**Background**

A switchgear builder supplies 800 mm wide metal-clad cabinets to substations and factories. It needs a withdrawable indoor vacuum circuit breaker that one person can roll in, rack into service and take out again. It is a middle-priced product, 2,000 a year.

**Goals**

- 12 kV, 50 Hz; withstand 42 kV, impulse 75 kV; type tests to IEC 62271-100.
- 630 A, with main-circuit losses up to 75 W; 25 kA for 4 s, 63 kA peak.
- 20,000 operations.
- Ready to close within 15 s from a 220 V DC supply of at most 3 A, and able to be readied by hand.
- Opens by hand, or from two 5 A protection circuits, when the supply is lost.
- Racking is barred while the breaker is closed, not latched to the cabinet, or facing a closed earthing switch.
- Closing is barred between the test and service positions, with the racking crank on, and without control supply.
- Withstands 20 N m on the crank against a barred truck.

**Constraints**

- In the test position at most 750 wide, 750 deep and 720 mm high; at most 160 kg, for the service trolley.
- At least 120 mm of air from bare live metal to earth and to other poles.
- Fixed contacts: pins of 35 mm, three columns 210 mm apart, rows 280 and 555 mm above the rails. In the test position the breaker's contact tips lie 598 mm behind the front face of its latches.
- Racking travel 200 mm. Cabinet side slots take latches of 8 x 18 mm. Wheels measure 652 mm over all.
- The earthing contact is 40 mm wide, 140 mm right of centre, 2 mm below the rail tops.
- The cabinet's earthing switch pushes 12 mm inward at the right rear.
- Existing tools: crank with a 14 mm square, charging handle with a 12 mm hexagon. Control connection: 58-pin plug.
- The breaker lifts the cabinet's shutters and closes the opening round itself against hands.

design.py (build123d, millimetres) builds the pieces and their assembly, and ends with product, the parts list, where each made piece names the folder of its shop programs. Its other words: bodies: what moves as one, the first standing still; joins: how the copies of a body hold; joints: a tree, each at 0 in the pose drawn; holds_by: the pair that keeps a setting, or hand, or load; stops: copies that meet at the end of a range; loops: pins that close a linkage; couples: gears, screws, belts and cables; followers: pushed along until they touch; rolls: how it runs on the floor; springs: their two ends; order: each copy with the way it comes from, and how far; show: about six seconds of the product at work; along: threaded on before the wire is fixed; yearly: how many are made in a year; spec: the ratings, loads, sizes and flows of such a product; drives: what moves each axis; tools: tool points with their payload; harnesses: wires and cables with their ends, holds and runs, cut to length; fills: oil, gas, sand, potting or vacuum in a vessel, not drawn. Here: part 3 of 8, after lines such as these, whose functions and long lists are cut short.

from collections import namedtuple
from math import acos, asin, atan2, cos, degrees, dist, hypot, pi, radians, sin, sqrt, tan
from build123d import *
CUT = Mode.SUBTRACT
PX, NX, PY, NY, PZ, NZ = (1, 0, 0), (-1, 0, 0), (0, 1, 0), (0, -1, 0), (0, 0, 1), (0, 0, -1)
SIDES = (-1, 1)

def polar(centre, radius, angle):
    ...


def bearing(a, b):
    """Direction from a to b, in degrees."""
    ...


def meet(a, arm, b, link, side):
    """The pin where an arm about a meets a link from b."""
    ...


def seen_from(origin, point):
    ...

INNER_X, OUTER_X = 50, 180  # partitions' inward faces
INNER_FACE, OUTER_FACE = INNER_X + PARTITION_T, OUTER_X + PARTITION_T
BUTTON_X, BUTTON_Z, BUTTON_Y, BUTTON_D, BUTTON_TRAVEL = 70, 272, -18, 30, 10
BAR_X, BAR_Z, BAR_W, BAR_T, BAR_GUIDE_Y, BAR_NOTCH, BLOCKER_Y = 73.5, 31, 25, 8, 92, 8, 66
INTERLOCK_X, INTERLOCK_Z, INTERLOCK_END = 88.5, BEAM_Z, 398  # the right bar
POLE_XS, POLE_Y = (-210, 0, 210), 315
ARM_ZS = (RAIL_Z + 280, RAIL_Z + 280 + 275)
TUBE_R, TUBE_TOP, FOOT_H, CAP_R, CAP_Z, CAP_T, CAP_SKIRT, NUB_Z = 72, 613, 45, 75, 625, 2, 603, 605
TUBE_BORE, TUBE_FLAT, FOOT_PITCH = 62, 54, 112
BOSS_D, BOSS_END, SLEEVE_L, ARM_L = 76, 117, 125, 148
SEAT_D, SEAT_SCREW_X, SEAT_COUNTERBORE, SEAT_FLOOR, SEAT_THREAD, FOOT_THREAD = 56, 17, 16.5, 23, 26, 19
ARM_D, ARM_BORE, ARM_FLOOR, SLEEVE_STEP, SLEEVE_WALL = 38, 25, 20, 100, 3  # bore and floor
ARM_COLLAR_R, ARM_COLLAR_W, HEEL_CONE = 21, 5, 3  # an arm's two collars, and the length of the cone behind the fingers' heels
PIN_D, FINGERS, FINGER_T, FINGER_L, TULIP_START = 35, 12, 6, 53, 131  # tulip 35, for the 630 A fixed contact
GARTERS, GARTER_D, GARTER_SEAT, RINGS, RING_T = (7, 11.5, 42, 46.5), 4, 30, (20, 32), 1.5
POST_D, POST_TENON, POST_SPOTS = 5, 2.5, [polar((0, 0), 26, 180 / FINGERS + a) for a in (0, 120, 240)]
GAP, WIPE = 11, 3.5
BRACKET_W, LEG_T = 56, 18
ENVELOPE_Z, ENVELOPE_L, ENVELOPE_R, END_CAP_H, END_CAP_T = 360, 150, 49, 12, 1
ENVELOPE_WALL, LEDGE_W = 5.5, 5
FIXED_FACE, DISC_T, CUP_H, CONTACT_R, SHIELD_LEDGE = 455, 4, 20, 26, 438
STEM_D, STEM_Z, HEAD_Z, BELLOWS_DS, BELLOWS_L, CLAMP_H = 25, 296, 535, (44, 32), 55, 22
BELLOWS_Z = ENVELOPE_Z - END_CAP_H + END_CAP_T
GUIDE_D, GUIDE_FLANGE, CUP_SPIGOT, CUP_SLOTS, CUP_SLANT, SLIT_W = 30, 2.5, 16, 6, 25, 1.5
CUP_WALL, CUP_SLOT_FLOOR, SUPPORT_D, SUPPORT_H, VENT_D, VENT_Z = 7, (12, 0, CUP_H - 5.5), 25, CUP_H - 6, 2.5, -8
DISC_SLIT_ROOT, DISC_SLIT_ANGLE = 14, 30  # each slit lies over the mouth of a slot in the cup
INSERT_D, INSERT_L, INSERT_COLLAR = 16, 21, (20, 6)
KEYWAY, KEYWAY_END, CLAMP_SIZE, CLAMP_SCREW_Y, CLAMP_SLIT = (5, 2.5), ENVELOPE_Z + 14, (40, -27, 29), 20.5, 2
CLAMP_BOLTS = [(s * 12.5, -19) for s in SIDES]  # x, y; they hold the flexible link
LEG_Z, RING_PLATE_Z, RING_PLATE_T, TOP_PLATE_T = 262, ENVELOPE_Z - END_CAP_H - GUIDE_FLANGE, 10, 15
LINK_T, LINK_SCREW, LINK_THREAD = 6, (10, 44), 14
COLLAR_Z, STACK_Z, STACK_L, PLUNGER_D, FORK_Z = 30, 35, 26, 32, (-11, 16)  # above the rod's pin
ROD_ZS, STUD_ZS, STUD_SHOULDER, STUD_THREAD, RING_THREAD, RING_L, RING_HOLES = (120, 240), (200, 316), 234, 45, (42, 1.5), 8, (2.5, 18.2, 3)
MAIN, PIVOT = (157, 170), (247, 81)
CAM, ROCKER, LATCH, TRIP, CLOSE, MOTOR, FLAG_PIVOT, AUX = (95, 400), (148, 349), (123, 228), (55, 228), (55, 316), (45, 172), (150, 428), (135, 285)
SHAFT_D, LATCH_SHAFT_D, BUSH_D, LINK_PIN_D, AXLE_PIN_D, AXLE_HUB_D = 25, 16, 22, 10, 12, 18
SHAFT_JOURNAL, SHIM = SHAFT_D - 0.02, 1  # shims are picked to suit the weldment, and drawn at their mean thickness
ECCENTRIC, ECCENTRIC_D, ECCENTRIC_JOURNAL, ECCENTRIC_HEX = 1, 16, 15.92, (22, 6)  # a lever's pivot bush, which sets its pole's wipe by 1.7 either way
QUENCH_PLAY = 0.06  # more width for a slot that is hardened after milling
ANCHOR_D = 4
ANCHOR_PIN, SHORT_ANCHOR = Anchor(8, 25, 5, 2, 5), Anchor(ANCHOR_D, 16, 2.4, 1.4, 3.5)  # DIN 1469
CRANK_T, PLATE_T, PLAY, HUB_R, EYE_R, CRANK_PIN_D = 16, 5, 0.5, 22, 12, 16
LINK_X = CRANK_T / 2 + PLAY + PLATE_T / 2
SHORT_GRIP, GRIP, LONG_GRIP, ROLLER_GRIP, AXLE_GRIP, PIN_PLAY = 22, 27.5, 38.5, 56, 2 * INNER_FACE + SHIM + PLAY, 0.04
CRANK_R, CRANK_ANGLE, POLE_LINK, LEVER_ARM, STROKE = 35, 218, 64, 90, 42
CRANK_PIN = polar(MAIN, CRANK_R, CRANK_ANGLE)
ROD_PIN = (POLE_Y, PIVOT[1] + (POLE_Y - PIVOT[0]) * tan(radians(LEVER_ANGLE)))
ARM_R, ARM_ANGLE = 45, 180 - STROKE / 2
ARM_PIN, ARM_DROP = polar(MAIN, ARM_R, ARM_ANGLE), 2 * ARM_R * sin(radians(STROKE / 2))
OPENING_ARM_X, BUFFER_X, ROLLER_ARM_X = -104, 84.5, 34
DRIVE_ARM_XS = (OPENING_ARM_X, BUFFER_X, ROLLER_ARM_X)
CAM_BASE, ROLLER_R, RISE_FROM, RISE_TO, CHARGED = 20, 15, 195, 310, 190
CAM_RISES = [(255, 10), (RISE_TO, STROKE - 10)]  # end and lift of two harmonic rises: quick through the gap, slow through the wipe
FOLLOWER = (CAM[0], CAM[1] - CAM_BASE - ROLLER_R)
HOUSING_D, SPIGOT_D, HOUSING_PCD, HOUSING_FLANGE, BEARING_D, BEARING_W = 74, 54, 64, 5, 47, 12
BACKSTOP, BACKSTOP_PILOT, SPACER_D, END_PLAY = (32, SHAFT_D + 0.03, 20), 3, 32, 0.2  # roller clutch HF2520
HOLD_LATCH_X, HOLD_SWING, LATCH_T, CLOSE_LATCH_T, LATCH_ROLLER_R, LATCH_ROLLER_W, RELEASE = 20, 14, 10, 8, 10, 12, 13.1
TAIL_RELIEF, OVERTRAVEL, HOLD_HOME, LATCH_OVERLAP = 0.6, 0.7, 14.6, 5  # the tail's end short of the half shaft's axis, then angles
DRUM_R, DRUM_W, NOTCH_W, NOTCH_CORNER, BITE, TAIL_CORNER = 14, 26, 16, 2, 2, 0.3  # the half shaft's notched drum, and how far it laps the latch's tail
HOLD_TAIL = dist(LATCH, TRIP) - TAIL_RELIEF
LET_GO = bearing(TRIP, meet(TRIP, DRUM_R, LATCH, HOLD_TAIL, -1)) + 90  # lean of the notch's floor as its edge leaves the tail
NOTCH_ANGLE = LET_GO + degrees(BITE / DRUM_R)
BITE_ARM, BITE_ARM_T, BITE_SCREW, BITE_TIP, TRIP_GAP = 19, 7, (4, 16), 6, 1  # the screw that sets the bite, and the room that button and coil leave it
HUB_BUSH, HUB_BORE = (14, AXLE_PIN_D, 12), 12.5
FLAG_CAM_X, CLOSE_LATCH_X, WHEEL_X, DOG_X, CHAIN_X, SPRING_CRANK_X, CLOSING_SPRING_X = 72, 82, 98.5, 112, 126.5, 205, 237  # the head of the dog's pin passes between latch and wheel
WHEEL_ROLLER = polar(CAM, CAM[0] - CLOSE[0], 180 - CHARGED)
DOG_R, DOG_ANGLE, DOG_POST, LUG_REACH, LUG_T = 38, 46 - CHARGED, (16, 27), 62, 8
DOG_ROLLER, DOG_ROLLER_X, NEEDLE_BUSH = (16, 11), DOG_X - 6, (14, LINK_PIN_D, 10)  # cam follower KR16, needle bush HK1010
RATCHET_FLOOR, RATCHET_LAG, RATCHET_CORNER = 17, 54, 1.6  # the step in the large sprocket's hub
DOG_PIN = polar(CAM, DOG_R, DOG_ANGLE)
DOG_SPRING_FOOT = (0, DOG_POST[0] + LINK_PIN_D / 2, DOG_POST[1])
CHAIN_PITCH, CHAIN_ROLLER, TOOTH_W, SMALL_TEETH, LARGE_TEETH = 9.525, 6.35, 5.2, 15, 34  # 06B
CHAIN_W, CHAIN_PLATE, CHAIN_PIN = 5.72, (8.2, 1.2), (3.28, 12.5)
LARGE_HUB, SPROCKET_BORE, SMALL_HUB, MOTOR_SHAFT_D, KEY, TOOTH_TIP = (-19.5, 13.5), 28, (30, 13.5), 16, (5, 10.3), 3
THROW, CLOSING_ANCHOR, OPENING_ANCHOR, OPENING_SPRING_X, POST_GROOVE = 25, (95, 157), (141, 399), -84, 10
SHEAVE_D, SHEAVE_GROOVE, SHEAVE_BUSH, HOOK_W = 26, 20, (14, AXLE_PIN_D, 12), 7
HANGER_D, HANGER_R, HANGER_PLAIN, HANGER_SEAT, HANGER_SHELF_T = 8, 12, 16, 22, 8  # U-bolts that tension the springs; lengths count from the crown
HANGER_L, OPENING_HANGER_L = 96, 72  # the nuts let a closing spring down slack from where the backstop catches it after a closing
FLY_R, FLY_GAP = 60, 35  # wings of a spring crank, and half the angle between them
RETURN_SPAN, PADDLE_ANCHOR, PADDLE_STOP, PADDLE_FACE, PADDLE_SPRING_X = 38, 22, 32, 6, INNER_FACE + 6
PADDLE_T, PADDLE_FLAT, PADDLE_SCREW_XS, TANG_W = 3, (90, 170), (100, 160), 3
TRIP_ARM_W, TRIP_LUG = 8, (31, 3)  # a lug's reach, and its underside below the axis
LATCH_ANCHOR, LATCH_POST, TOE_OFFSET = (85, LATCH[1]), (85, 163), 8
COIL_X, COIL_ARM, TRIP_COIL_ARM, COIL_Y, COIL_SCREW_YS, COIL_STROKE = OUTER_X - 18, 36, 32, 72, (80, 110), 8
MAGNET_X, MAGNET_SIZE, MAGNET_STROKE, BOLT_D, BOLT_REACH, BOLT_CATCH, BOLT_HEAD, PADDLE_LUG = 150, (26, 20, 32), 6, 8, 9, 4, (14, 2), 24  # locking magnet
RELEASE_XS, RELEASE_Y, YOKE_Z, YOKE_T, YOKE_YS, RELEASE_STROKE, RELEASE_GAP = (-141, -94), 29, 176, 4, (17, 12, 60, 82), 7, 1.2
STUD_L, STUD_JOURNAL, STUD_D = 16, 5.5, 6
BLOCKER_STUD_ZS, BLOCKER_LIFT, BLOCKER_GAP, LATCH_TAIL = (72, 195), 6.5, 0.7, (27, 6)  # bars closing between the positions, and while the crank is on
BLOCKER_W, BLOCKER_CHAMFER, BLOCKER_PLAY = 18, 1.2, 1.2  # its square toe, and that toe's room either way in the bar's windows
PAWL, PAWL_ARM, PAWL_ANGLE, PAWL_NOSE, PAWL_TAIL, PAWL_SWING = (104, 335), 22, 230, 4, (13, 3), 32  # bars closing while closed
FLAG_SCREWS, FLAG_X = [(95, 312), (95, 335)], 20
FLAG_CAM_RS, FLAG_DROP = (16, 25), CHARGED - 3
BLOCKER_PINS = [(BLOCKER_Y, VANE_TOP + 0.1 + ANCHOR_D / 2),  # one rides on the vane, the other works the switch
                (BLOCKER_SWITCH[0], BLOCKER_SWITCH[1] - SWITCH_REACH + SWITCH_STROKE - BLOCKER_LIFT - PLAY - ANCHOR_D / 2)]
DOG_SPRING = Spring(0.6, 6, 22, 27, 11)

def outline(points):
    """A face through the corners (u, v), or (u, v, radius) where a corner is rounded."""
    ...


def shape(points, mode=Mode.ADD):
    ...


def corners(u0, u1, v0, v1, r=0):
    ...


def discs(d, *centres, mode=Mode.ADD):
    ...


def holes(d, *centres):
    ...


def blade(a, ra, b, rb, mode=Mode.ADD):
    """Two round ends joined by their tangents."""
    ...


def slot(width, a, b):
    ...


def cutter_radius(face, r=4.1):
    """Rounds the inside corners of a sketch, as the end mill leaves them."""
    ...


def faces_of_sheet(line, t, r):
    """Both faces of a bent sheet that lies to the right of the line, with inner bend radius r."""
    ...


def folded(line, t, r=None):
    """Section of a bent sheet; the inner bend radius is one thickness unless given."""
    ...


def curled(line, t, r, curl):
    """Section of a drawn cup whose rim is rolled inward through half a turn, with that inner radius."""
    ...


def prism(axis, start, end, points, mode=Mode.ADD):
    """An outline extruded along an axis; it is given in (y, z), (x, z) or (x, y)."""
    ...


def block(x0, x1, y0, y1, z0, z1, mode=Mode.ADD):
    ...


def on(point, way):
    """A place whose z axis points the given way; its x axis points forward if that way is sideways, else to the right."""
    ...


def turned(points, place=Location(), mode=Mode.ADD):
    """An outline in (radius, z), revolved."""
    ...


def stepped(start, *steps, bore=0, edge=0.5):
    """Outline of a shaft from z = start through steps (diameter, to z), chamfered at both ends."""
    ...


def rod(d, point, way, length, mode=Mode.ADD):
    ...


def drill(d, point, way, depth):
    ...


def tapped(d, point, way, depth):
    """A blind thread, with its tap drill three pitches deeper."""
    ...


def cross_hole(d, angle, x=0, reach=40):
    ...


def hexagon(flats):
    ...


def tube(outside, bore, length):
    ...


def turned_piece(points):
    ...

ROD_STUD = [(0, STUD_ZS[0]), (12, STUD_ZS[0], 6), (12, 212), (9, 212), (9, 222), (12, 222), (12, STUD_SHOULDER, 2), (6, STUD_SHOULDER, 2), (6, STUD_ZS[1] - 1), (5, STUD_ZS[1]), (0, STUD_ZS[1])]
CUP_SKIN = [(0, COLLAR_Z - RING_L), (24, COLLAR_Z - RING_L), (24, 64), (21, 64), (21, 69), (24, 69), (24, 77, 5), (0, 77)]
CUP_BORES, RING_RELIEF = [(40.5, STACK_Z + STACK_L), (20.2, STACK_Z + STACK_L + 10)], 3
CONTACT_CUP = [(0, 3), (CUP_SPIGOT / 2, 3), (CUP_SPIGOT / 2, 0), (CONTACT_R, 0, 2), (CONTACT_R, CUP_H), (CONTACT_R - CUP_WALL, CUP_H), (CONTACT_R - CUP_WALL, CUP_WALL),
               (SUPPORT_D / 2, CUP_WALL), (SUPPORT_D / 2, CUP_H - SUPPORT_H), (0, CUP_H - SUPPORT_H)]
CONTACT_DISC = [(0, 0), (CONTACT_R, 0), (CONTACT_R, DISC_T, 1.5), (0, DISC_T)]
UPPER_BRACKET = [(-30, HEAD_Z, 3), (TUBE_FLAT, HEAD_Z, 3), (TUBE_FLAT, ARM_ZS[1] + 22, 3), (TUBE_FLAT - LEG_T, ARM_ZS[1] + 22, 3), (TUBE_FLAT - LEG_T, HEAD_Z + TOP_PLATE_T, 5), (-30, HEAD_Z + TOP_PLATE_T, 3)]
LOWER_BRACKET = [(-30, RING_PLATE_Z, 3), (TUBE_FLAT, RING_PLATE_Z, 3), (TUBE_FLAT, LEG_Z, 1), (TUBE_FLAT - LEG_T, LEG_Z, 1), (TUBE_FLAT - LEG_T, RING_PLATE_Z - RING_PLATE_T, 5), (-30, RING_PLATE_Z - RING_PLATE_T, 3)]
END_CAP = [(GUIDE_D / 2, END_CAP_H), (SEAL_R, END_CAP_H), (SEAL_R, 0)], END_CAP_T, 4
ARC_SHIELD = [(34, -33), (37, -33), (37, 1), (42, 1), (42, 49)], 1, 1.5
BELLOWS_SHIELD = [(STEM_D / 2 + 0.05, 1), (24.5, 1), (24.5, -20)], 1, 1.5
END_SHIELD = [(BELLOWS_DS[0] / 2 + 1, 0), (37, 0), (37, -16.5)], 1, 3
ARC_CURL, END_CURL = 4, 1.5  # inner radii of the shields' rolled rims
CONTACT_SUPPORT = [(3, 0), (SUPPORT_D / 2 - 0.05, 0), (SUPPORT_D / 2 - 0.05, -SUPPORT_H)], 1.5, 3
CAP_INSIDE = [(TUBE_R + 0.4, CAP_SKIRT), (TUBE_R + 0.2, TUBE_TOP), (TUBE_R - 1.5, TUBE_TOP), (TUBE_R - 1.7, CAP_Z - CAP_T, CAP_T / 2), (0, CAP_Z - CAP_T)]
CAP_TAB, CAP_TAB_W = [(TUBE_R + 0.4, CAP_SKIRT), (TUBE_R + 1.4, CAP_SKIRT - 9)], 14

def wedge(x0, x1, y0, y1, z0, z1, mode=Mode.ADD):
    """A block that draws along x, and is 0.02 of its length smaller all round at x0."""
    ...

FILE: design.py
def make_dust_cap():
    shoulder, lid = TUBE_TOP + 1.5, CAP_Z - CAP_T
    with BuildPart() as p:
        turned([(0, CAP_Z), (CAP_R, CAP_Z, 1), (CAP_R, lid), (TUBE_R, lid - 0.2), (TUBE_R, shoulder + 0.2), (CAP_R - 0.2, shoulder), (CAP_R, CAP_SKIRT), *CAP_INSIDE])
        for s in SIDES:
            for front, rear, reach in ((-43, -5, 52), (5, 64, 25)):  # vents
                wedge(s * reach, s * (TUBE_R + 1), front, rear, shoulder + 0.3, lid - 0.3, CUT)
            prism("y", -CAP_TAB_W / 2, CAP_TAB_W / 2, [(s * x, z) for x, z in (*CAP_TAB, (CAP_R + 0.5, CAP_TAB[1][1]), (CAP_R + 0.5, shoulder), (CAP_TAB[0][0], shoulder))])
            wedge(s * (TUBE_R - 1), s * (CAP_R + 1), -3.6, 3.6, NUB_Z - 2.1, NUB_Z + 3, CUT)
            prism("z", CAP_SKIRT, CAP_SKIRT + 11, [polar((0, 0), r, s * 35 + a - 90) for r, a in ((CAP_R - 1, -6.5), (CAP_R + 1, -3), (CAP_R + 1, 3), (CAP_R - 1, 6.5))])  # grips
    return p.part


def make_contact_arm():  # one collar holds the sleeve; the fingers hook behind the bead, and bear on the other collar as the fixed contact spreads them
    web, neck, bead, r = SLEEVE_STEP + SLEEVE_WALL, TULIP_START + HEEL_CONE, ARM_L - 6.6, PIN_D / 2
    shank, rim, w = ARM_D / 2, ARM_COLLAR_R, ARM_COLLAR_W
    collars = [(shank, web), (rim, web), (rim, web + w), (shank, web + w), (shank, TULIP_START - w), (rim, TULIP_START - w), (rim, TULIP_START)]
    return turned_piece([(6.5, 0), (shank - 0.5, 0), (shank, 0.5), *collars, (r + 0.8, neck), (r, neck), (r, bead), (r + 0.8, bead),
                         (r + 0.8, ARM_L - 4), (r - 1, ARM_L), (ARM_BORE / 2, ARM_L), (ARM_BORE / 2, ARM_FLOOR), (6.5, ARM_FLOOR)])


def make_arm_sleeve():
    """Its ribs stand on the tube's boss, and the arm's collar holds its web."""
    step, w, bore = SLEEVE_STEP, SLEEVE_WALL, ARM_D / 2 + 0.15
    with BuildPart() as p:
        turned([(38.5, 0), (41.7, 0, w), (39.9, step - 2, 6), (38.8, step + 2, 6), (38.3, SLEEVE_L, 0.8), (36.1, SLEEVE_L), (35.8, step + w, 0.8), (bore, step + w), (bore + 0.1, step + 1), (36.7, step + 1, 0.8)])
        rib = Solid.make_loft([(Pos(0, 0, z) * outline(corners(inner, 38.7, -half, half))).outer_wire() for z, inner, half in ((0, 35.7, 0.6), (step + 1.5, 33.9, 1.5))], ruled=True)
        with PolarLocations(0, 6):
            add(rib)
    return p.part


def make_tulip_finger():
    r, l, back, seat, first, last = PIN_D / 2, FINGER_L, 32, GARTER_SEAT, RINGS[0] - 0.15, RINGS[1] + RING_T + 0.15
    with BuildPart() as p:
        with BuildSketch(Plane.XZ):
            shape([(22, 0, 2), (r, 5, 3), (r, 10), (21, 11, 2), (21, first), (23.2, first), (23.2, last), (21, last), (r - 0.4, 36.5, 2), (r - 0.4, 45, 3), (23, l, 2), (back, l, 2), (back, 0, 2)])
            for inner, outer in (GARTERS[:2], GARTERS[2:]):
                shape(corners(seat, back + 5, inner - GARTER_D / 2 - 0.1, outer + GARTER_D / 2 + 0.1, 2), CUT)
        extrude(amount=FINGER_T / 2, both=True)
    return p.part


def make_support_ring():
    with BuildPart() as p:
        with BuildSketch():
            Circle(30)
            holes(PIN_D + 4, (0, 0))
            holes(POST_TENON + 0.1, *POST_SPOTS)
            with PolarLocations(28.2, FINGERS):
                Rectangle(10, FINGER_T + 0.3, mode=CUT)
        extrude(amount=RING_T)
    return p.part


def make_ring_post():
    """Riveted over at both ends."""
    (low, high), head = RINGS, 0.8
    return turned_piece(stepped(low - head, (4, low), (POST_TENON, low + RING_T), (POST_D, high), (POST_TENON, high + RING_T), (4, high + RING_T + head), edge=0.3))


def make_upper_bracket():
    with BuildPart() as p:
        prism("x", -BRACKET_W / 2, BRACKET_W / 2, UPPER_BRACKET)
        drill(13, (0, 0, HEAD_Z), PZ, TOP_PLATE_T)
        for s in SIDES:
            drill(8, (s * SEAT_SCREW_X, TUBE_FLAT, ARM_ZS[1]), NY, LEG_T)
    return p.part


def make_lower_bracket():
    with BuildPart() as p:
        prism("x", -BRACKET_W / 2, BRACKET_W / 2, LOWER_BRACKET)
        drill(GUIDE_D, (0, 0, RING_PLATE_Z), NZ, RING_PLATE_T)
        for s in SIDES:
            drill(8, (s * SEAT_SCREW_X, TUBE_FLAT, ARM_ZS[0]), NY, LEG_T)
            tapped(8, (s * LINK_SCREW[0], LINK_SCREW[1], LEG_Z), PZ, LINK_THREAD)
    return p.part


def make_envelope():
    r, bore, ledge = ENVELOPE_R, ENVELOPE_R - ENVELOPE_WALL, SHIELD_LEDGE - ENVELOPE_Z
    return turned_piece([(bore, 0), (r, 0, 0.5), (r, ENVELOPE_L, 0.5), (bore, ENVELOPE_L), (bore, ledge), (bore - LEDGE_W, ledge, 0.5), (bore - LEDGE_W, ledge - LEDGE_W), (bore, ledge - 2 * LEDGE_W)])


def make_end_cap():  # shrinks as the ceramic does, and is brazed to it by its thin edge alone
    return turned_piece(folded(*END_CAP))


def make_arc_shield():  # its step is brazed on the envelope's ledge; both ends neck in, so that no ceramic is in sight of the arc
    return turned_piece(curled(*ARC_SHIELD, ARC_CURL))


def make_bellows_shield():
    return turned_piece(folded(*BELLOWS_SHIELD))


def make_end_shield():  # screens a brazed rim of the envelope from vapour and field
    return turned_piece(curled(*END_SHIELD, END_CURL))


def make_bellows():
    return tube(*BELLOWS_DS, BELLOWS_L)


def make_fixed_stem():
    back = FIXED_FACE + DISC_T + CUP_H
    with BuildPart() as p:
        turned(stepped(back - 3, (CUP_SPIGOT - 0.1, back), (GUIDE_D - 0.1, ENVELOPE_Z + ENVELOPE_L + END_CAP_H), (50, HEAD_Z)))
        drill(INSERT_COLLAR[0] + PLAY, (0, 0, HEAD_Z), NZ, INSERT_COLLAR[1] + PLAY)
        drill(INSERT_D, (0, 0, HEAD_Z), NZ, INSERT_COLLAR[1] + INSERT_L + 2 * PLAY)
    return p.part

def make_moving_stem():  # the keyway keeps twist off the bellows
    back = FIXED_FACE - GAP - DISC_T - CUP_H
    with BuildPart() as p:
        turned(stepped(STEM_Z, (STEM_D, BELLOWS_Z + BELLOWS_L + 1), (32, back), (CUP_SPIGOT - 0.1, back + 3)))
        drill(INSERT_D, (0, 0, STEM_Z), PZ, INSERT_L + PLAY)
        prism("y", STEM_D / 2 - KEYWAY[1], STEM_D, corners(-KEYWAY[0] / 2, KEYWAY[0] / 2, STEM_Z - 5, KEYWAY_END, KEYWAY[0] / 2), CUT)
    return p.part


def make_stem_insert():  # tapped M12; the furnace leaves a stem's copper too soft for a thread
    collar, height = INSERT_COLLAR
    return turned_piece(stepped(-height, (collar, 0), (INSERT_D - 0.1, INSERT_L), bore=12))


def make_contact_cup():  # its slanted slots overlap, so the current runs a quarter turn round the wall and makes the field that spreads the arc
    with BuildPart() as p:
        turned(CONTACT_CUP)
        with PolarLocations(0, CUP_SLOTS):
            with Locations(Pos(CUP_SLOT_FLOOR) * Rot(CUP_SLANT, 0, 0)):
                Box(CONTACT_R, 3 * CONTACT_R, SLIT_W, align=(Align.MIN, Align.CENTER, Align.CENTER), mode=CUT)
    return p.part


def make_contact_support():  # bears the disc against the closing blow; being stainless, it leaves the current to the cup
    with BuildPart() as p:
        turned(folded(*CONTACT_SUPPORT))
        drill(VENT_D, (0, SUPPORT_D / 2, VENT_Z), NY, SUPPORT_D)  # lets the air out in the vacuum furnace
    return p.part


def make_contact_disc():  # slit against the eddy currents that would weaken the field
    with BuildPart() as p:
        turned(CONTACT_DISC)
        with PolarLocations(DISC_SLIT_ROOT, CUP_SLOTS, DISC_SLIT_ANGLE):
            Box(CONTACT_R, SLIT_W, DISC_T, align=(Align.MIN, Align.CENTER, Align.MIN), mode=CUT)
    return p.part


def make_stem_guide():  # its bore is narrowest at the flange
    low, seat, high, r, bore = RING_PLATE_Z - RING_PLATE_T, RING_PLATE_Z + GUIDE_FLANGE, ENVELOPE_Z + 4, GUIDE_D / 2 - 0.1, STEM_D / 2 + 0.08
    key = [(Pos(0, 0, z) * outline(corners(less - KEYWAY[0] / 2, KEYWAY[0] / 2 - less, STEM_D / 2 - KEYWAY[1] + 0.3 + less, r - 1))).outer_wire() for z, less in ((low, 0.3), (seat, 0.15), (high, 0.3))]
    with BuildPart() as p:
        turned([(bore + 0.15, low), (r - 0.1, low), (r, RING_PLATE_Z), (22, RING_PLATE_Z), (22, seat), (r, seat), (r - 0.15, high), (bore + 0.15, high), (bore, seat)])
        add(Solid.make_loft(key, ruled=True))
    return p.part


def make_stem_clamp():
    half, front, rear = CLAMP_SIZE[0] / 2, *CLAMP_SIZE[1:]
    with BuildPart() as p:
        prism("y", front, rear, corners(-half, half, 0, CLAMP_H, 2))
        drill(STEM_D, (0, 0, 0), PZ, CLAMP_H)
        block(-CLAMP_SLIT / 2, CLAMP_SLIT / 2, 0, rear, 0, CLAMP_H, CUT)
        drill(9, (0, CLAMP_SCREW_Y, CLAMP_H / 2), PX, half)
        drill(8, (0, CLAMP_SCREW_Y, CLAMP_H / 2), NX, half)
        for spot in CLAMP_BOLTS:
            drill(8, (*spot, 0), PZ, CLAMP_H)  # tapped
    return p.part


def make_flexible_link():
    near, far = faces_of_sheet([(TUBE_FLAT, LEG_Z - LINK_T), (-48, LEG_Z - LINK_T), (-48, STEM_Z), (0, STEM_Z)], LINK_T, 13)
    with BuildPart() as p:
        prism("x", -BRACKET_W / 2, BRACKET_W / 2, near + far[::-1])
        drill(STEM_D + 1, (0, 0, STEM_Z), NZ, LINK_T)
        for spot in CLAMP_BOLTS:
            drill(9, (*spot, STEM_Z), NZ, LINK_T)
        drill(18, (0, 0, LEG_Z), NZ, LINK_T)
        for s in SIDES:
            drill(9, (s * LINK_SCREW[0], LINK_SCREW[1], LEG_Z), NZ, LINK_T)
    return p.part


def make_insulating_rod():
    low, high = ROD_ZS
    sheds = [point for z in (178, 196, 214, 232) for point in ((20, z - 4, 2), (36, z - 2, 1.5), (36, z + 2, 1.5), (20, z + 4, 2))]
    with BuildPart() as p:
        turned([(0, low), (31, low, 2), (31, 158, 6), (20, 166, 3), *sheds, (20, high, 1), (0, high)])
        turned(ROD_STUD, mode=CUT)
        turned(CUP_SKIN, Pos(0, 0, ROD_PIN[1]), CUT)
    return p.part


def make_rod_stud():
    return turned_piece(ROD_STUD)


def make_spring_cup():
    with BuildPart() as p:
        turned(CUP_SKIN)
        turned(stepped(COLLAR_Z - RING_L, (RING_THREAD[0], COLLAR_Z + RING_RELIEF), *CUP_BORES, edge=0), mode=CUT)
    return p.part


def make_cup_ring():  # holds the disc springs' preload
    with BuildPart() as p:
        turned(stepped(COLLAR_Z - RING_L, (RING_THREAD[0], COLLAR_Z), bore=PLUNGER_D))
        for s in SIDES:
            drill(RING_HOLES[0], (0, s * RING_HOLES[1], COLLAR_Z - RING_L), PZ, RING_HOLES[2])
    return p.part


PLUNGER_BLANK = stepped(FORK_Z[0], (PLUNGER_D - 0.08, COLLAR_Z), (40, STACK_Z), (20, STACK_Z + STACK_L + 3))


def make_rod_plunger():
    with BuildPart() as p:
        turned(PLUNGER_BLANK)
        block(-CRANK_T / 2 - PLAY, CRANK_T / 2 + PLAY, -20, 20, *FORK_Z, CUT)
        for s in SIDES:
            block(s * (LINK_X + PLATE_T / 2), s * 20, -20, 20, *FORK_Z, CUT)
        drill(LINK_PIN_D, (-20, 0, 0), PX, 40)
    return p.part


def make_disc_springs():  # twelve in series
    count, t = 12, 1.5
    rise = STACK_L / count - t
    inner = [(10.2 + (0 if k % 2 == 0 else 9.4), k * STACK_L / count + dz) for k in range(count + 1) for dz in ((-t, t) if k % 2 == 0 else (0,))]
    outer = [(20 - (9.4 if k % 2 == 0 else 0), k * (rise + t) + dz) for k in range(count + 1) for dz in ((0,) if k % 2 == 0 else (-t, t))]
    return turned_piece([(10.2, 0), *inner[1:-1], (10.2, STACK_L), *outer[::-1]])


# ======== Mechanism; flat pieces lie across x with their pivot at the origin
O = (0, 0)
CAM_PINS = [(-SPRING_CRANK_X, 180), (0, 100), (WHEEL_X, 140), (SPRING_CRANK_X, 180)]  # x, direction
CENTRE_PIN = (CRANK_ANGLE + ARM_ANGLE) / 2 - 90
MAIN_PINS = [*[(x, CRANK_ANGLE - 90) for x in POLE_XS[::2]], (0, CENTRE_PIN), *[(x, ARM_ANGLE + 90) for x in DRIVE_ARM_XS]]
LATCH_PIN_ANGLE = 225
COLLAR_X = CHAIN_X + 19
LIGHT_PINS = [(FLAG_CAM_X, 180), (COLLAR_X, 180)]
MAIN_SHAFT, CHARGING_SHAFT = (stepped(-end, (SHAFT_JOURNAL, end), edge=1) for end in (POLE_XS[2] + 20, SPRING_CRANK_X + CRANK_T / 2 + 1))
LATCH_JOURNAL = LATCH_SHAFT_D - PIN_PLAY
CLIP_SEAT, CLIP_GROOVE = 2.2, 1.35
CLOSING_SHAFT = stepped(INNER_X - 6, (LATCH_JOURNAL, INNER_X - CLIP_SEAT - CLIP_GROOVE), (12, INNER_X - CLIP_SEAT), (LATCH_JOURNAL, OUTER_FACE + CLIP_SEAT),
                        (12, OUTER_FACE + CLIP_SEAT + CLIP_GROOVE), (LATCH_JOURNAL, OUTER_FACE + 6))
HALF_SHAFT_LANDS = [(-OUTER_FACE - 3, 8.3 - OUTER_FACE), (INNER_FACE - 8.3, INNER_FACE + 3)]
DRUM_XS = [HOLD_LATCH_X + s * DRUM_W / 2 for s in SIDES]


def pin_holes(d, pins):
    for x, angle in pins:
        cross_hole(d, angle, x)


def make_main_shaft():
    with BuildPart() as p:
        turned(MAIN_SHAFT, on((0, 0, 0), PX))
        pin_holes(8, MAIN_PINS)
    return p.part


def make_charging_shaft():
    with BuildPart() as p:
        turned(CHARGING_SHAFT, on((0, 0, 0), PX))
        pin_holes(8, CAM_PINS)
        pin_holes(4, LIGHT_PINS)
    return p.part


def half_shaft_casting(stock=0):
    """An arm up for the button with a tail for the bite screw, one down for the trip coil, and a lug forward over each overcurrent release."""
    (left, right), land, neck, face, (reach, under) = HALF_SHAFT_LANDS, LATCH_JOURNAL + 2 * stock, 15, PADDLE_FACE - TRIP_GAP, TRIP_LUG
    steps = stepped(left[0], (land, left[1]), (20, left[1] + 4), (neck, DRUM_XS[0]), (2 * (DRUM_R + stock), DRUM_XS[1]), (neck, right[0] - 4), (20, right[0]), (land, right[1]))
    tail = [(s * BITE_ARM_T / 2, z, r) for s in SIDES for z, r in ((-BITE_ARM - 5, 1), (0, 0))[::s]]
    arms = [(-BUTTON_X, [(-face, 0), *tail, (8, 0), (1, 50, 1), (-face, 50, 2)]), (-COIL_X, [(face, 0), (-face, 0), (-1, -TRIP_COIL_ARM - 4, 1), (face, -TRIP_COIL_ARM - 4, 2)]),
            *[(x, [(0, -under), (0, 6), (-reach, 2, 2), (-reach, -under, 1)]) for x in RELEASE_XS]]
    with BuildPart() as p:
        turned(steps, on((0, 0, 0), PX))
        for x, arm in arms:
            with BuildSketch(Plane.YZ.offset(x)) as web:
                Circle(9.5)
                shape(arm)
                cutter_radius(web, 2)
            extrude(amount=TRIP_ARM_W / 2, both=True)
        fillet([root for root in p.edges().filter_by(GeomType.CIRCLE) if abs(2 * root.radius - neck) < 0.01], 1)
    return p.part


def make_half_shaft():  # drawn as it holds the latch; turned by the release angle, it lets the latch's tail through its notch
    casting = half_shaft_casting()
    with BuildPart() as p:
        add(casting)
        with BuildSketch(Plane(Pos(HOLD_LATCH_X, 0, 0) * Rot(NOTCH_ANGLE, 0, 0))):
            shape(corners(-NOTCH_W / 2, NOTCH_W / 2, 0, 2 * DRUM_R, NOTCH_CORNER))
        extrude(amount=2 * DRUM_R, both=True, mode=CUT)
        drill(BITE_SCREW[0], (-BUTTON_X, -BITE_ARM_T / 2, -BITE_ARM), PY, BITE_ARM_T)  # tapped
        drill(ANCHOR_D, (-BUTTON_X - TRIP_ARM_W / 2, 0, PADDLE_ANCHOR), PX, TRIP_ARM_W)
    return p.part


def make_closing_shaft():
    with BuildPart() as p:
        turned(CLOSING_SHAFT, on((0, 0, 0), PX))
        cross_hole(4, LATCH_PIN_ANGLE, CLOSE_LATCH_X)
        block(*PADDLE_FLAT, -LATCH_SHAFT_D, PADDLE_T - PADDLE_FACE, -LATCH_SHAFT_D, LATCH_SHAFT_D, CUT)
        pin_holes(4, [(x, 180) for x in PADDLE_SCREW_XS])  # tapped M4
    return p.part


def make_bearing_housing():
    with BuildPart() as p:
        floor = HOUSING_FLANGE - BEARING_W
        turned(stepped(floor - 2, (SPIGOT_D - 0.1, 0), (HOUSING_D, HOUSING_FLANGE), bore=41, edge=0))
        drill(BEARING_D - 0.02, (0, 0, floor), PZ, BEARING_W)
        with Locations((0, 0, HOUSING_FLANGE)):
            with PolarLocations(HOUSING_PCD / 2, 3):
                Hole(2.75)
    return p.part


BACKSTOP_L, BACKSTOP_BORE, PILOT_D = 2 * BACKSTOP[2] + 2, BACKSTOP[0] - 0.03, HOUSING_D + 0.03
BACKSTOP_BODY = [(BACKSTOP_BORE / 2, 0), (PILOT_D / 2, 0), (PILOT_D / 2, -BACKSTOP_PILOT),  # its rim centres it on the bearing housing
                 *stepped(-BACKSTOP_PILOT, (HOUSING_D + 5, HOUSING_FLANGE), (BACKSTOP[0] + 12, BACKSTOP_L), bore=BACKSTOP_BORE)[1:]]


def make_backstop_housing():  # its two roller clutches hold the charging shaft where it swings to after closing, so that the cam can't come back
    with BuildPart() as p:
        turned(BACKSTOP_BODY)
        with Locations((0, 0, HOUSING_FLANGE)):
            with PolarLocations(HOUSING_PCD / 2, 3):
                Hole(2.75)
    return p.part


def shaft_spacer(crank_x):
    """With a shim, between an outer bearing and the crank beside it; the pair locates the shaft."""
    return turned_piece(stepped(0, (SPACER_D, crank_x - CRANK_T / 2 - OUTER_FACE - HOUSING_FLANGE - SHIM - END_PLAY), bore=SHAFT_D + 0.2))


def make_pole_spacer():
    return shaft_spacer(POLE_XS[2])


def make_crank_spacer():
    return shaft_spacer(SPRING_CRANK_X)


def crank(throw, eye, pin):
    with BuildPart() as p:
        with BuildSketch(Plane.YZ):
            blade(O, HUB_R, (throw, 0), eye)
            holes(SHAFT_D, O)
            holes(pin, (throw, 0))
        extrude(amount=CRANK_T / 2, both=True)
        cross_hole(8, 90)
    return p.part


def make_pole_crank():
    return crank(CRANK_R, EYE_R, LINK_PIN_D)


def make_centre_crank():  # takes the drive links and works the middle pole
    eyes = [seen_from(MAIN, pin) for pin in (ARM_PIN, CRANK_PIN)]
    with BuildPart() as p:
        with BuildSketch(Plane.YZ):
            shape([O, *eyes])
            for eye in eyes:
                blade(O, HUB_R, eye, EYE_R)
            blade(eyes[0], EYE_R, eyes[1], EYE_R)
            holes(SHAFT_D, O)
            holes(LINK_PIN_D, *eyes)
        extrude(amount=CRANK_T / 2, both=True)
        cross_hole(8, CENTRE_PIN)
    return p.part


def make_drive_arm():
    return crank(ARM_R, EYE_R, LINK_PIN_D)


def make_spring_crank():  # its wings are a flywheel, which sets the closing speed and gives the latches time before the cam's cliff
    with BuildPart() as p:
        with BuildSketch(Plane.YZ) as face:
            Circle(FLY_R)
            for way in (90, 270):
                shape([(*polar(O, r, way + s * FLY_GAP), 6) for s in SIDES for r in (HUB_R / cos(radians(FLY_GAP)), 2 * FLY_R)[::s]], CUT)
            fillet([corner for corner in face.vertices() if hypot(corner.X, corner.Y) > FLY_R - 1 and abs(corner.Y) > HUB_R], 5)
            holes(SHAFT_D, O)
            holes(CRANK_PIN_D, (THROW, 0))
        extrude(amount=CRANK_T / 2, both=True)
        cross_hole(8, 90)
    return p.part


SHEAVE_START = CLOSING_SPRING_X - SPRING_CRANK_X - SHEAVE_BUSH[2] / 2
SHEAVE_GRIP = SHEAVE_START + SHEAVE_BUSH[2] + PLAY


def make_crank_pin():
    return turned_piece(stepped(-CRANK_T / 2, (CRANK_PIN_D + 0.05, CRANK_T / 2), (20, SHEAVE_START), *pin_steps(SHEAVE_GRIP, AXLE_PIN_D)[2:]))


def make_spring_sheave():  # lies still in the spring's eye while the crank pin turns in its bush
    bore, _, width = SHEAVE_BUSH
    return turned_piece(stepped(0, (SHEAVE_D, (width - HOOK_W) / 2), (SHEAVE_GROOVE, (width + HOOK_W) / 2), (SHEAVE_D, width), bore=bore))


def hanger(length):
    """The spring is hooked on slack, and drawn tight by the nuts."""
    with BuildPart() as p:
        with BuildLine(Plane.XZ):
            crown = ThreePointArc((-HANGER_R, -HANGER_R), O, (HANGER_R, -HANGER_R))
            Line((-HANGER_R, -length), crown @ 0)
            Line(crown @ 1, (HANGER_R, -length))
        with BuildSketch(Plane((-HANGER_R, 0, -length))):
            Circle(HANGER_D / 2)
        sweep()
    return p.part


def make_spring_hanger():
    return hanger(HANGER_L)


def make_opening_hanger():
    return hanger(OPENING_HANGER_L)


def link(length, r, first, second):
    with BuildPart() as p:
        with BuildSketch(Plane.YZ):
            blade(O, r, (length, 0), r)
            holes(first, O)
            holes(second, (length, 0))
        extrude(amount=PLATE_T / 2, both=True)
    return p.part


def make_pole_link():
    return link(POLE_LINK, EYE_R, LINK_PIN_D, LINK_PIN_D)


def make_rocker_plate():
    return link(dist(ROCKER, FOLLOWER), 13, AXLE_HUB_D, LINK_PIN_D)


def make_switch_link():
    return link(dist(MAIN, AUX), 9, LINK_PIN_D + 0.2, STUD_D + 0.2)


def make_drive_link():  # bowed to pass the hold latch's axle
    knee, foot = (0, LATCH[1] + 4 - FOLLOWER[1]), seen_from(FOLLOWER, ARM_PIN)
    with BuildPart() as p:
        with BuildSketch(Plane.YZ):
            blade(O, EYE_R, knee, EYE_R)
            blade(knee, EYE_R, foot, EYE_R)
            holes(LINK_PIN_D, O, foot)
            holes(4.5, *[seen_from(FOLLOWER, screw) for screw in FLAG_SCREWS])
        extrude(amount=PLATE_T / 2, both=True)
    return p.part


def make_link_stay():  # tapped M4; ties the two drive links against buckling
    return turned_piece(stepped(-CRANK_T / 2 - PLAY, (10, CRANK_T / 2 + PLAY), bore=4))


def make_pole_lever():  # hardened round its slot
    reach = POLE_Y - PIVOT[0]
    with BuildPart() as p:
        with BuildSketch(Plane.YZ):
            blade(O, 16, (-LEVER_ARM, 0), EYE_R)
            blade(O, 16, (reach, 0), 11)
            holes(ECCENTRIC_D, O)
            holes(LINK_PIN_D, (-LEVER_ARM, 0))
            slot(LINK_PIN_D + QUENCH_PLAY, (reach - 0.5 - ECCENTRIC, 0), (reach + 1, 0))
        extrude(amount=CRANK_T / 2, both=True)
    return p.part


ECCENTRIC_END, ECCENTRIC_BORE = CRANK_T / 2 + PLAY, 10.1


def make_pivot_eccentric():  # a shim fills the room that the welded lugs leave it; turned by a spanner from below, then clamped by its bolt
    flats, t = ECCENTRIC_HEX
    with BuildPart() as p:
        turned(stepped(-ECCENTRIC_END, (ECCENTRIC_JOURNAL, ECCENTRIC_END + t)))
        prism("z", ECCENTRIC_END, ECCENTRIC_END + t, hexagon(flats))
        drill(ECCENTRIC_BORE, (-ECCENTRIC, 0, -ECCENTRIC_END), PZ, 2 * ECCENTRIC_END + t)
    return p.part


def pin_steps(grip, d=LINK_PIN_D):
    """Head, journal, clip groove and tip."""
    return -3, (d + 4, 0), (d - PIN_PLAY, grip), (8, grip + 1.05), (d - PIN_PLAY, grip + 3.5)


def headed_pin(*sizes):
    return turned_piece(stepped(*pin_steps(*sizes)))


def make_short_pin():
    return headed_pin(SHORT_GRIP)


def make_link_pin():
    return headed_pin(GRIP)


def make_long_pin():
    return headed_pin(LONG_GRIP)


def make_roller_pin():  # borne on both sides of the latch roller
    return headed_pin(ROLLER_GRIP)


def make_spring_post():  # carries the opening spring and the switch link
    groove = OPENING_ARM_X + CRANK_T / 2 - OPENING_SPRING_X
    return turned_piece(stepped(groove - HOOK_W, (14, groove - HOOK_W / 2), (POST_GROOVE, groove + HOOK_W / 2), *pin_steps(SHORT_GRIP)[1:]))


def make_cross_axle():
    return headed_pin(AXLE_GRIP, AXLE_PIN_D)


AXLE_HUB_END = INNER_X - SHIM - END_PLAY


def make_axle_hub():  # bushed at both ends
    seat, _, length = HUB_BUSH
    with BuildPart() as p:
        turned(stepped(-AXLE_HUB_END, (AXLE_HUB_D + 0.05, AXLE_HUB_END), bore=HUB_BORE))
        for s in SIDES:
            drill(seat, (0, 0, s * AXLE_HUB_END), (0, 0, -s), length + PLAY)
    return p.part


def make_latch_roller():  # runs on needles, so that it throws the latch off however long it has stood
    return turned_piece(stepped(0, (2 * LATCH_ROLLER_R, LATCH_ROLLER_W), bore=NEEDLE_BUSH[0]))


def make_closing_roller():  # runs on needles, so that the closing latch's spring can bring it back under load
    return turned_piece(stepped(0, (2 * LATCH_ROLLER_R, NEEDLE_BUSH[2] + 2 * PLAY), bore=NEEDLE_BUSH[0]))


def lift(angle):
    """How far the cam has turned the main shaft, at that angle of the charging shaft."""
    return sum(rise * (1 - cos(pi * min(max((angle - RISE_FROM) / (end - RISE_FROM), 0), 1))) / 2 for end, rise in CAM_RISES)


def roller_at(angle):
    return meet(ROCKER, dist(ROCKER, FOLLOWER), polar(MAIN, ARM_R, ARM_ANGLE + lift(angle)), dist(FOLLOWER, ARM_PIN), -1)


def make_closing_cam():  # the rise, a dwell, then a cliff that lets the breaker open
    def pitch(angle):
        roller = roller_at(angle)
        return polar(O, dist(CAM, roller), bearing(CAM, roller) - angle)

    flank = [polar(pitch(a), ROLLER_R, bearing(pitch(a - 0.01), pitch(a + 0.01)) - 90) for a in range(RISE_FROM, RISE_TO + 1, 5)]
    top, cliff = dist(O, flank[-1]), ROLLER_R + 0.5
    tip, root = (cliff, -sqrt(top**2 - cliff**2)), (cliff, -sqrt(CAM_BASE**2 - cliff**2))
    with BuildPart() as p:
        with BuildSketch(Plane.YZ) as face:
            with BuildLine():
                Spline(*flank)
                RadiusArc(flank[-1], tip, top)
                Line(tip, root)
                ThreePointArc(root, (-CAM_BASE, 0), flank[0])
            make_face()
            fillet(face.vertices().sort_by_distance(tip)[0], 2)
            cutter_radius(face, 6.1)
            holes(SHAFT_D, O)
        extrude(amount=CRANK_T / 2, both=True)
        cross_hole(8, CAM_PINS[1][1])  # both mouths lie on the base circle
    return p.part


def make_hold_latch():  # pushed aside by its roller while the breaker is open; its toe is an arc about a point beside the pivot, so the roller loads the tail lightly, and throws the latch off once that is free
    main, tail, flank = seen_from(LATCH, MAIN), HOLD_TAIL, ARM_R + LATCH_ROLLER_R
    held = polar(main, ARM_R, ARM_ANGLE + STROKE - OVERTRAVEL)
    centre = polar(O, TOE_OFFSET, bearing(O, held) - HOLD_SWING - degrees(acos(TOE_OFFSET / hypot(*held))))
    sole = sqrt(hypot(*held)**2 - TOE_OFFSET**2) - LATCH_ROLLER_R
    corner = meet(main, flank, centre, sole, 1)
    # The heel lands on the roller as soon as the tail is clear of the half shaft, which leaves the tail no run to strike it.
    lowest = polar(main, ARM_R, ARM_ANGLE + STROKE)
    heel = bearing(O, lowest) - HOLD_HOME - degrees(asin(LATCH_ROLLER_R / hypot(*lowest)))
    along, aside = polar(O, TOE_OFFSET, bearing(O, centre) - heel)
    instep, heel_tip = polar(O, along + sqrt(sole**2 - aside**2), heel), polar(O, hypot(*lowest) + 3, heel)
    # The tail's face bears on the drum's round in the middle of the bite, so that neither edge takes the closing blow.
    slope = (LET_GO + NOTCH_ANGLE) / 2 - HOLD_SWING
    touch = polar(polar(O, dist(LATCH, TRIP), 180 - HOLD_SWING), DRUM_R, slope - 90)
    tip = polar(touch, hypot(*touch) - tail, slope)
    with BuildPart() as p:
        with BuildSketch(Plane.YZ) as face:
            with BuildLine():
                ride = ThreePointArc(corner, polar(main, flank, 160), polar(main, flank, 128))
                sector = ThreePointArc(tip, *[polar(O, tail, a) for a in (185, 191)])
                Polyline(ride @ 1, (0, 14), (-42, 10), polar(touch, 8, slope), tip)
                RadiusArc(corner, instep, sole)
                Polyline(sector @ 1, (-36, -14), polar(heel_tip, 8, heel - 90), heel_tip, instep)
            make_face()
            for spot, r in ((tip, TAIL_CORNER), (heel_tip, 1)):
                fillet(face.vertices().sort_by_distance(spot)[0], r)
            Circle(15)
            cutter_radius(face)
            holes(AXLE_HUB_D, O)
            holes(ANCHOR_PIN.d, seen_from(LATCH, LATCH_ANCHOR))
        extrude(amount=LATCH_T / 2, both=True)
    return p.part


def make_closing_latch():  # its end is concentric with the shaft, so the roller runs off it lightly; the tail meets the blocker, the hook the pawl
    reach, (tail, r) = CAM[1] - CLOSE[1] - LATCH_ROLLER_R, LATCH_TAIL
    step = polar(seen_from(CLOSE, (PAWL[0], PAWL[1] - ARM_DROP)), PAWL_ARM + PAWL_NOSE + PLAY, PAWL_ANGLE)
    inner, outer = polar(step, 3, PAWL_ANGLE - 90), polar(step, 5, PAWL_ANGLE + 90)
    with BuildPart() as p:
        with BuildSketch(Plane.YZ) as face:
            with BuildLine():
                end = ThreePointArc(*[polar(O, reach, a) for a in (90 - LATCH_OVERLAP, 90, 98)])
                Polyline(end @ 1, (-12, 0), (10, 0), (2.5, 40), end @ 0)
            make_face()
            blade(O, 14, (-tail, 0), r)
            shape([(6, 3), (*polar(inner, 14, PAWL_ANGLE), 5), inner, outer, (*polar(outer, 26, PAWL_ANGLE), 12), (-5, -3)])
            cutter_radius(face)
            holes(LATCH_SHAFT_D, O)
        extrude(amount=CLOSE_LATCH_T / 2, both=True)
        cross_hole(4, LATCH_PIN_ANGLE)
    return p.part


def make_closing_blocker():  # the lock vane lifts it under the latch's tail while the crank is on; then it either drops into a window of the interlock bar or stands on the bar, never half way
    top, nose, sole = CLOSE[1] - LATCH_TAIL[1] - BLOCKER_LIFT - BLOCKER_GAP, CLOSE[0] - LATCH_TAIL[0] - BLOCKER_Y, INTERLOCK_Z + BAR_T - BLOCKER_LIFT
    half, edge, pins = BLOCKER_W / 2, BLOCKER_CHAMFER, [(y - BLOCKER_Y, z) for y, z in BLOCKER_PINS]
    with BuildPart() as p:
        with BuildSketch(Plane.YZ):
            shape([(half - edge, sole), (half, sole + edge), (half, 215, 10), (nose + 1, 275, 10), (nose + 1, top, 1), (nose - 13, top, 3), (nose - 13, 270, 10), (-half, 210, 10), (-half, sole + edge), (edge - half, sole)])
            discs(3 * ANCHOR_D, pins[1])
            for z in BLOCKER_STUD_ZS:
                slot(STUD_D + 0.2, (0, z - 0.1), (0, z - BLOCKER_LIFT - 0.4))
            holes(ANCHOR_D, *pins)
        extrude(amount=PLATE_T / 2, both=True)
    return p.part


def make_paddle():  # the button pushes its lower arm, the closing coil its upper one; the return spring hooks on its tang, and the locking magnet bars its lug
    button, coil_arm, foot, top, half, tang = BUTTON_X - 6, COIL_X - 7, BUTTON_Z - CLOSE[1] - 7, COIL_ARM + 7, LATCH_SHAFT_D / 2, PADDLE_SPRING_X - 1.5
    with BuildPart() as p:
        with BuildSketch(Plane.XZ):
            shape([(PADDLE_FLAT[0] + 1, half, 2), (coil_arm, half, 4), (coil_arm, top, 3), (PADDLE_FLAT[1] - 1, top, 3), (PADDLE_FLAT[1] - 1, -half, 2),
                   *[(MAGNET_X + s * 7, z, 3) for s in (1, -1) for z in (-half, -PADDLE_LUG)[::s]],
                   (110, -half, 4), (110, -25, 6), (80, foot, 4), (button, foot, 3), (button, -17, 1), (PADDLE_FLAT[0] + 1, -17, 2)])
            with Locations((tang, -PADDLE_ANCHOR)):
                Rectangle(button - tang, TANG_W, align=(Align.MIN, Align.CENTER))
                RectangleRounded(3.5, 2 * TANG_W, 1, align=(Align.MAX, Align.CENTER))
            holes(4.5, *[(x, 0) for x in PADDLE_SCREW_XS])
        extrude(amount=-PADDLE_T)
    return p.part


def on_wheel(point):
    """From the dog's own directions (outward, forward) to those of the charging shaft."""
    return polar(O, hypot(*point), bearing(O, point) + DOG_ANGLE)


def make_drive_wheel():
    ends = [seen_from(CAM, WHEEL_ROLLER), on_wheel(DOG_POST), seen_from(CAM, DOG_PIN)]
    with BuildPart() as p:
        with BuildSketch(Plane.YZ):
            shape([O, *ends])
            for end in (ends[0], ends[2]):
                blade(O, HUB_R, end, 11)
                blade(ends[1], 11, end, 11)
            holes(SHAFT_D, O)
            holes(LINK_PIN_D, *ends)
        extrude(amount=CRANK_T / 2, both=True)
        cross_hole(8, CAM_PINS[2][1], reach=50)
    return p.part


def on_ratchet(radius, ahead, corner=0, angle=0):
    """From the directions of the hub's step (along its face, ahead of it) to those of a dog at that angle."""
    return (*polar(O, hypot(radius, ahead), bearing(O, (radius, ahead)) + angle - RATCHET_LAG), corner)


RATCHET_W = LATCH_T + 1
RATCHET_STEP = [on_ratchet(*corner, DOG_ANGLE) for corner in corners(RATCHET_FLOOR, HUB_R + 5, 0, HUB_R, RATCHET_CORNER)]

def make_drive_dog():  # its nose lies in the step of the sprocket's hub, until the lug's roller presses its tail and lets the sprocket run free
    pivot = (DOG_R, 0)
    with BuildPart() as p:
        with BuildSketch(Plane.YZ) as face:
            shape([(28, 0), (32, 14), (32, 45.5, 1.5), (51.5, 33, 10), (48, 0)])
            shape([on_ratchet(*corner) for corner in corners(RATCHET_FLOOR, RATCHET_FLOOR + LATCH_T, 0, DOG_R * sin(radians(RATCHET_LAG)), RATCHET_CORNER + 0.1)])
            discs(21, pivot)
            cutter_radius(face, 2.1)
            holes(LINK_PIN_D, pivot)
        extrude(amount=LATCH_T / 2, both=True)
        drill(DOG_SPRING.outside + 0.5, DOG_SPRING_FOOT, PY, DOG_SPRING.fitted)
    return p.part


def pitch_radius(teeth):
    return CHAIN_PITCH / (2 * sin(pi / teeth))


def sprocket_teeth(teeth):
    r, seat = pitch_radius(teeth), CHAIN_ROLLER / 2 + 0.1
    Circle(r + TOOTH_TIP)
    with PolarLocations(r, teeth):
        blade(O, seat, (6, 0), seat + 2.6, CUT)


def make_large_sprocket():  # a step in its hub pushes the dog
    with BuildPart() as p:
        with BuildSketch(Plane.YZ):
            sprocket_teeth(LARGE_TEETH)
        extrude(amount=TOOTH_W / 2, both=True)
        rod(2 * HUB_R, (LARGE_HUB[0], 0, 0), PX, LARGE_HUB[1] - LARGE_HUB[0])
        drill(SPROCKET_BORE, (LARGE_HUB[0], 0, 0), PX, LARGE_HUB[1] - LARGE_HUB[0])
        prism("x", LARGE_HUB[0], LARGE_HUB[0] + RATCHET_W, RATCHET_STEP, CUT)
    return p.part


def make_small_sprocket():
    with BuildPart() as p:
        with BuildSketch(Plane.YZ):
            sprocket_teeth(SMALL_TEETH)
        extrude(amount=TOOTH_W / 2, both=True)
        rod(SMALL_HUB[0], (0, 0, 0), PX, SMALL_HUB[1])
        drill(MOTOR_SHAFT_D, (-5, 0, 0), PX, 20)
        block(-5, 15, 0, KEY[1], -KEY[0] / 2, KEY[0] / 2, CUT)  # DIN 6885
    return p.part


def chain_rollers():
    """In turn round both sprockets."""
    small, large = pitch_radius(SMALL_TEETH), pitch_radius(LARGE_TEETH)
    way, spread = bearing(MOTOR, CAM), degrees(acos((small - large) / dist(MOTOR, CAM)))
    wraps, rollers = [], []
    for centre, r, teeth, first, last in ((CAM, large, LARGE_TEETH, way - spread, way + spread), (MOTOR, small, SMALL_TEETH, way + spread, way + 360 - spread)):
        wraps.append([polar(centre, r, k * 360 / teeth) for k in range(-teeth, 2 * teeth) if first <= k * 360 / teeth <= last])
    for wrap, following in zip(wraps, wraps[::-1]):
        a, b = wrap[-1], following[0]
        count = round(dist(a, b) / CHAIN_PITCH)
        rollers += wrap + [polar(a, k * dist(a, b) / count, bearing(a, b)) for k in range(1, count)]
    return rollers


def make_chain():
    rollers, (height, t), (pin, length) = chain_rollers(), CHAIN_PLATE, CHAIN_PIN
    links = list(zip(rollers, rollers[1:] + rollers[:1]))
    with BuildPart() as p:
        for d, width in ((CHAIN_ROLLER, CHAIN_W), (pin, length)):
            with BuildSketch(Plane.YZ):
                discs(d, *rollers)
            extrude(amount=width / 2, both=True)
        for layer in (0, 1):  # inner and outer plates
            with BuildSketch(*[Plane.YZ.offset(s * ((CHAIN_W + t) / 2 + layer * t)) for s in SIDES]):
                with Locations(*[Pos(polar(a, dist(a, b) / 2, bearing(a, b))) * Rot(0, 0, bearing(a, b)) for a, b in links[layer::2]]):
                    SlotCenterToCenter(CHAIN_PITCH, height)
            extrude(amount=t / 2, both=True)
    return p.part


def make_flag_cam():  # the flag falls off its cliff, and stops the motor, only once the springs are well past dead centre
    (low, high), cliff, crest = FLAG_CAM_RS, 90 - FLAG_DROP, -260
    with BuildPart() as p:
        with BuildSketch(Plane.YZ):
            with BuildLine():
                dwell = ThreePointArc(*[polar(O, high, a) for a in (crest, 0, cliff)])
                valley = ThreePointArc(*[polar(O, low, cliff - a) for a in (0, 15, 30)])
                Line(dwell @ 1, valley @ 0)
                ThreePointArc(valley @ 1, polar(O, (low + high) / 2, (cliff - 30 + crest) / 2), dwell @ 0)
            make_face()
            holes(SHAFT_D, O)
        extrude(amount=LATCH_T / 2, both=True)
        cross_hole(4, 0)
    return p.part


def make_shaft_collar():
    with BuildPart() as p:
        with BuildSketch(Plane.YZ):
            Circle(18)
            holes(SHAFT_D, O)
        extrude(amount=LATCH_T / 2, both=True)
        cross_hole(4, 0)
    return p.part
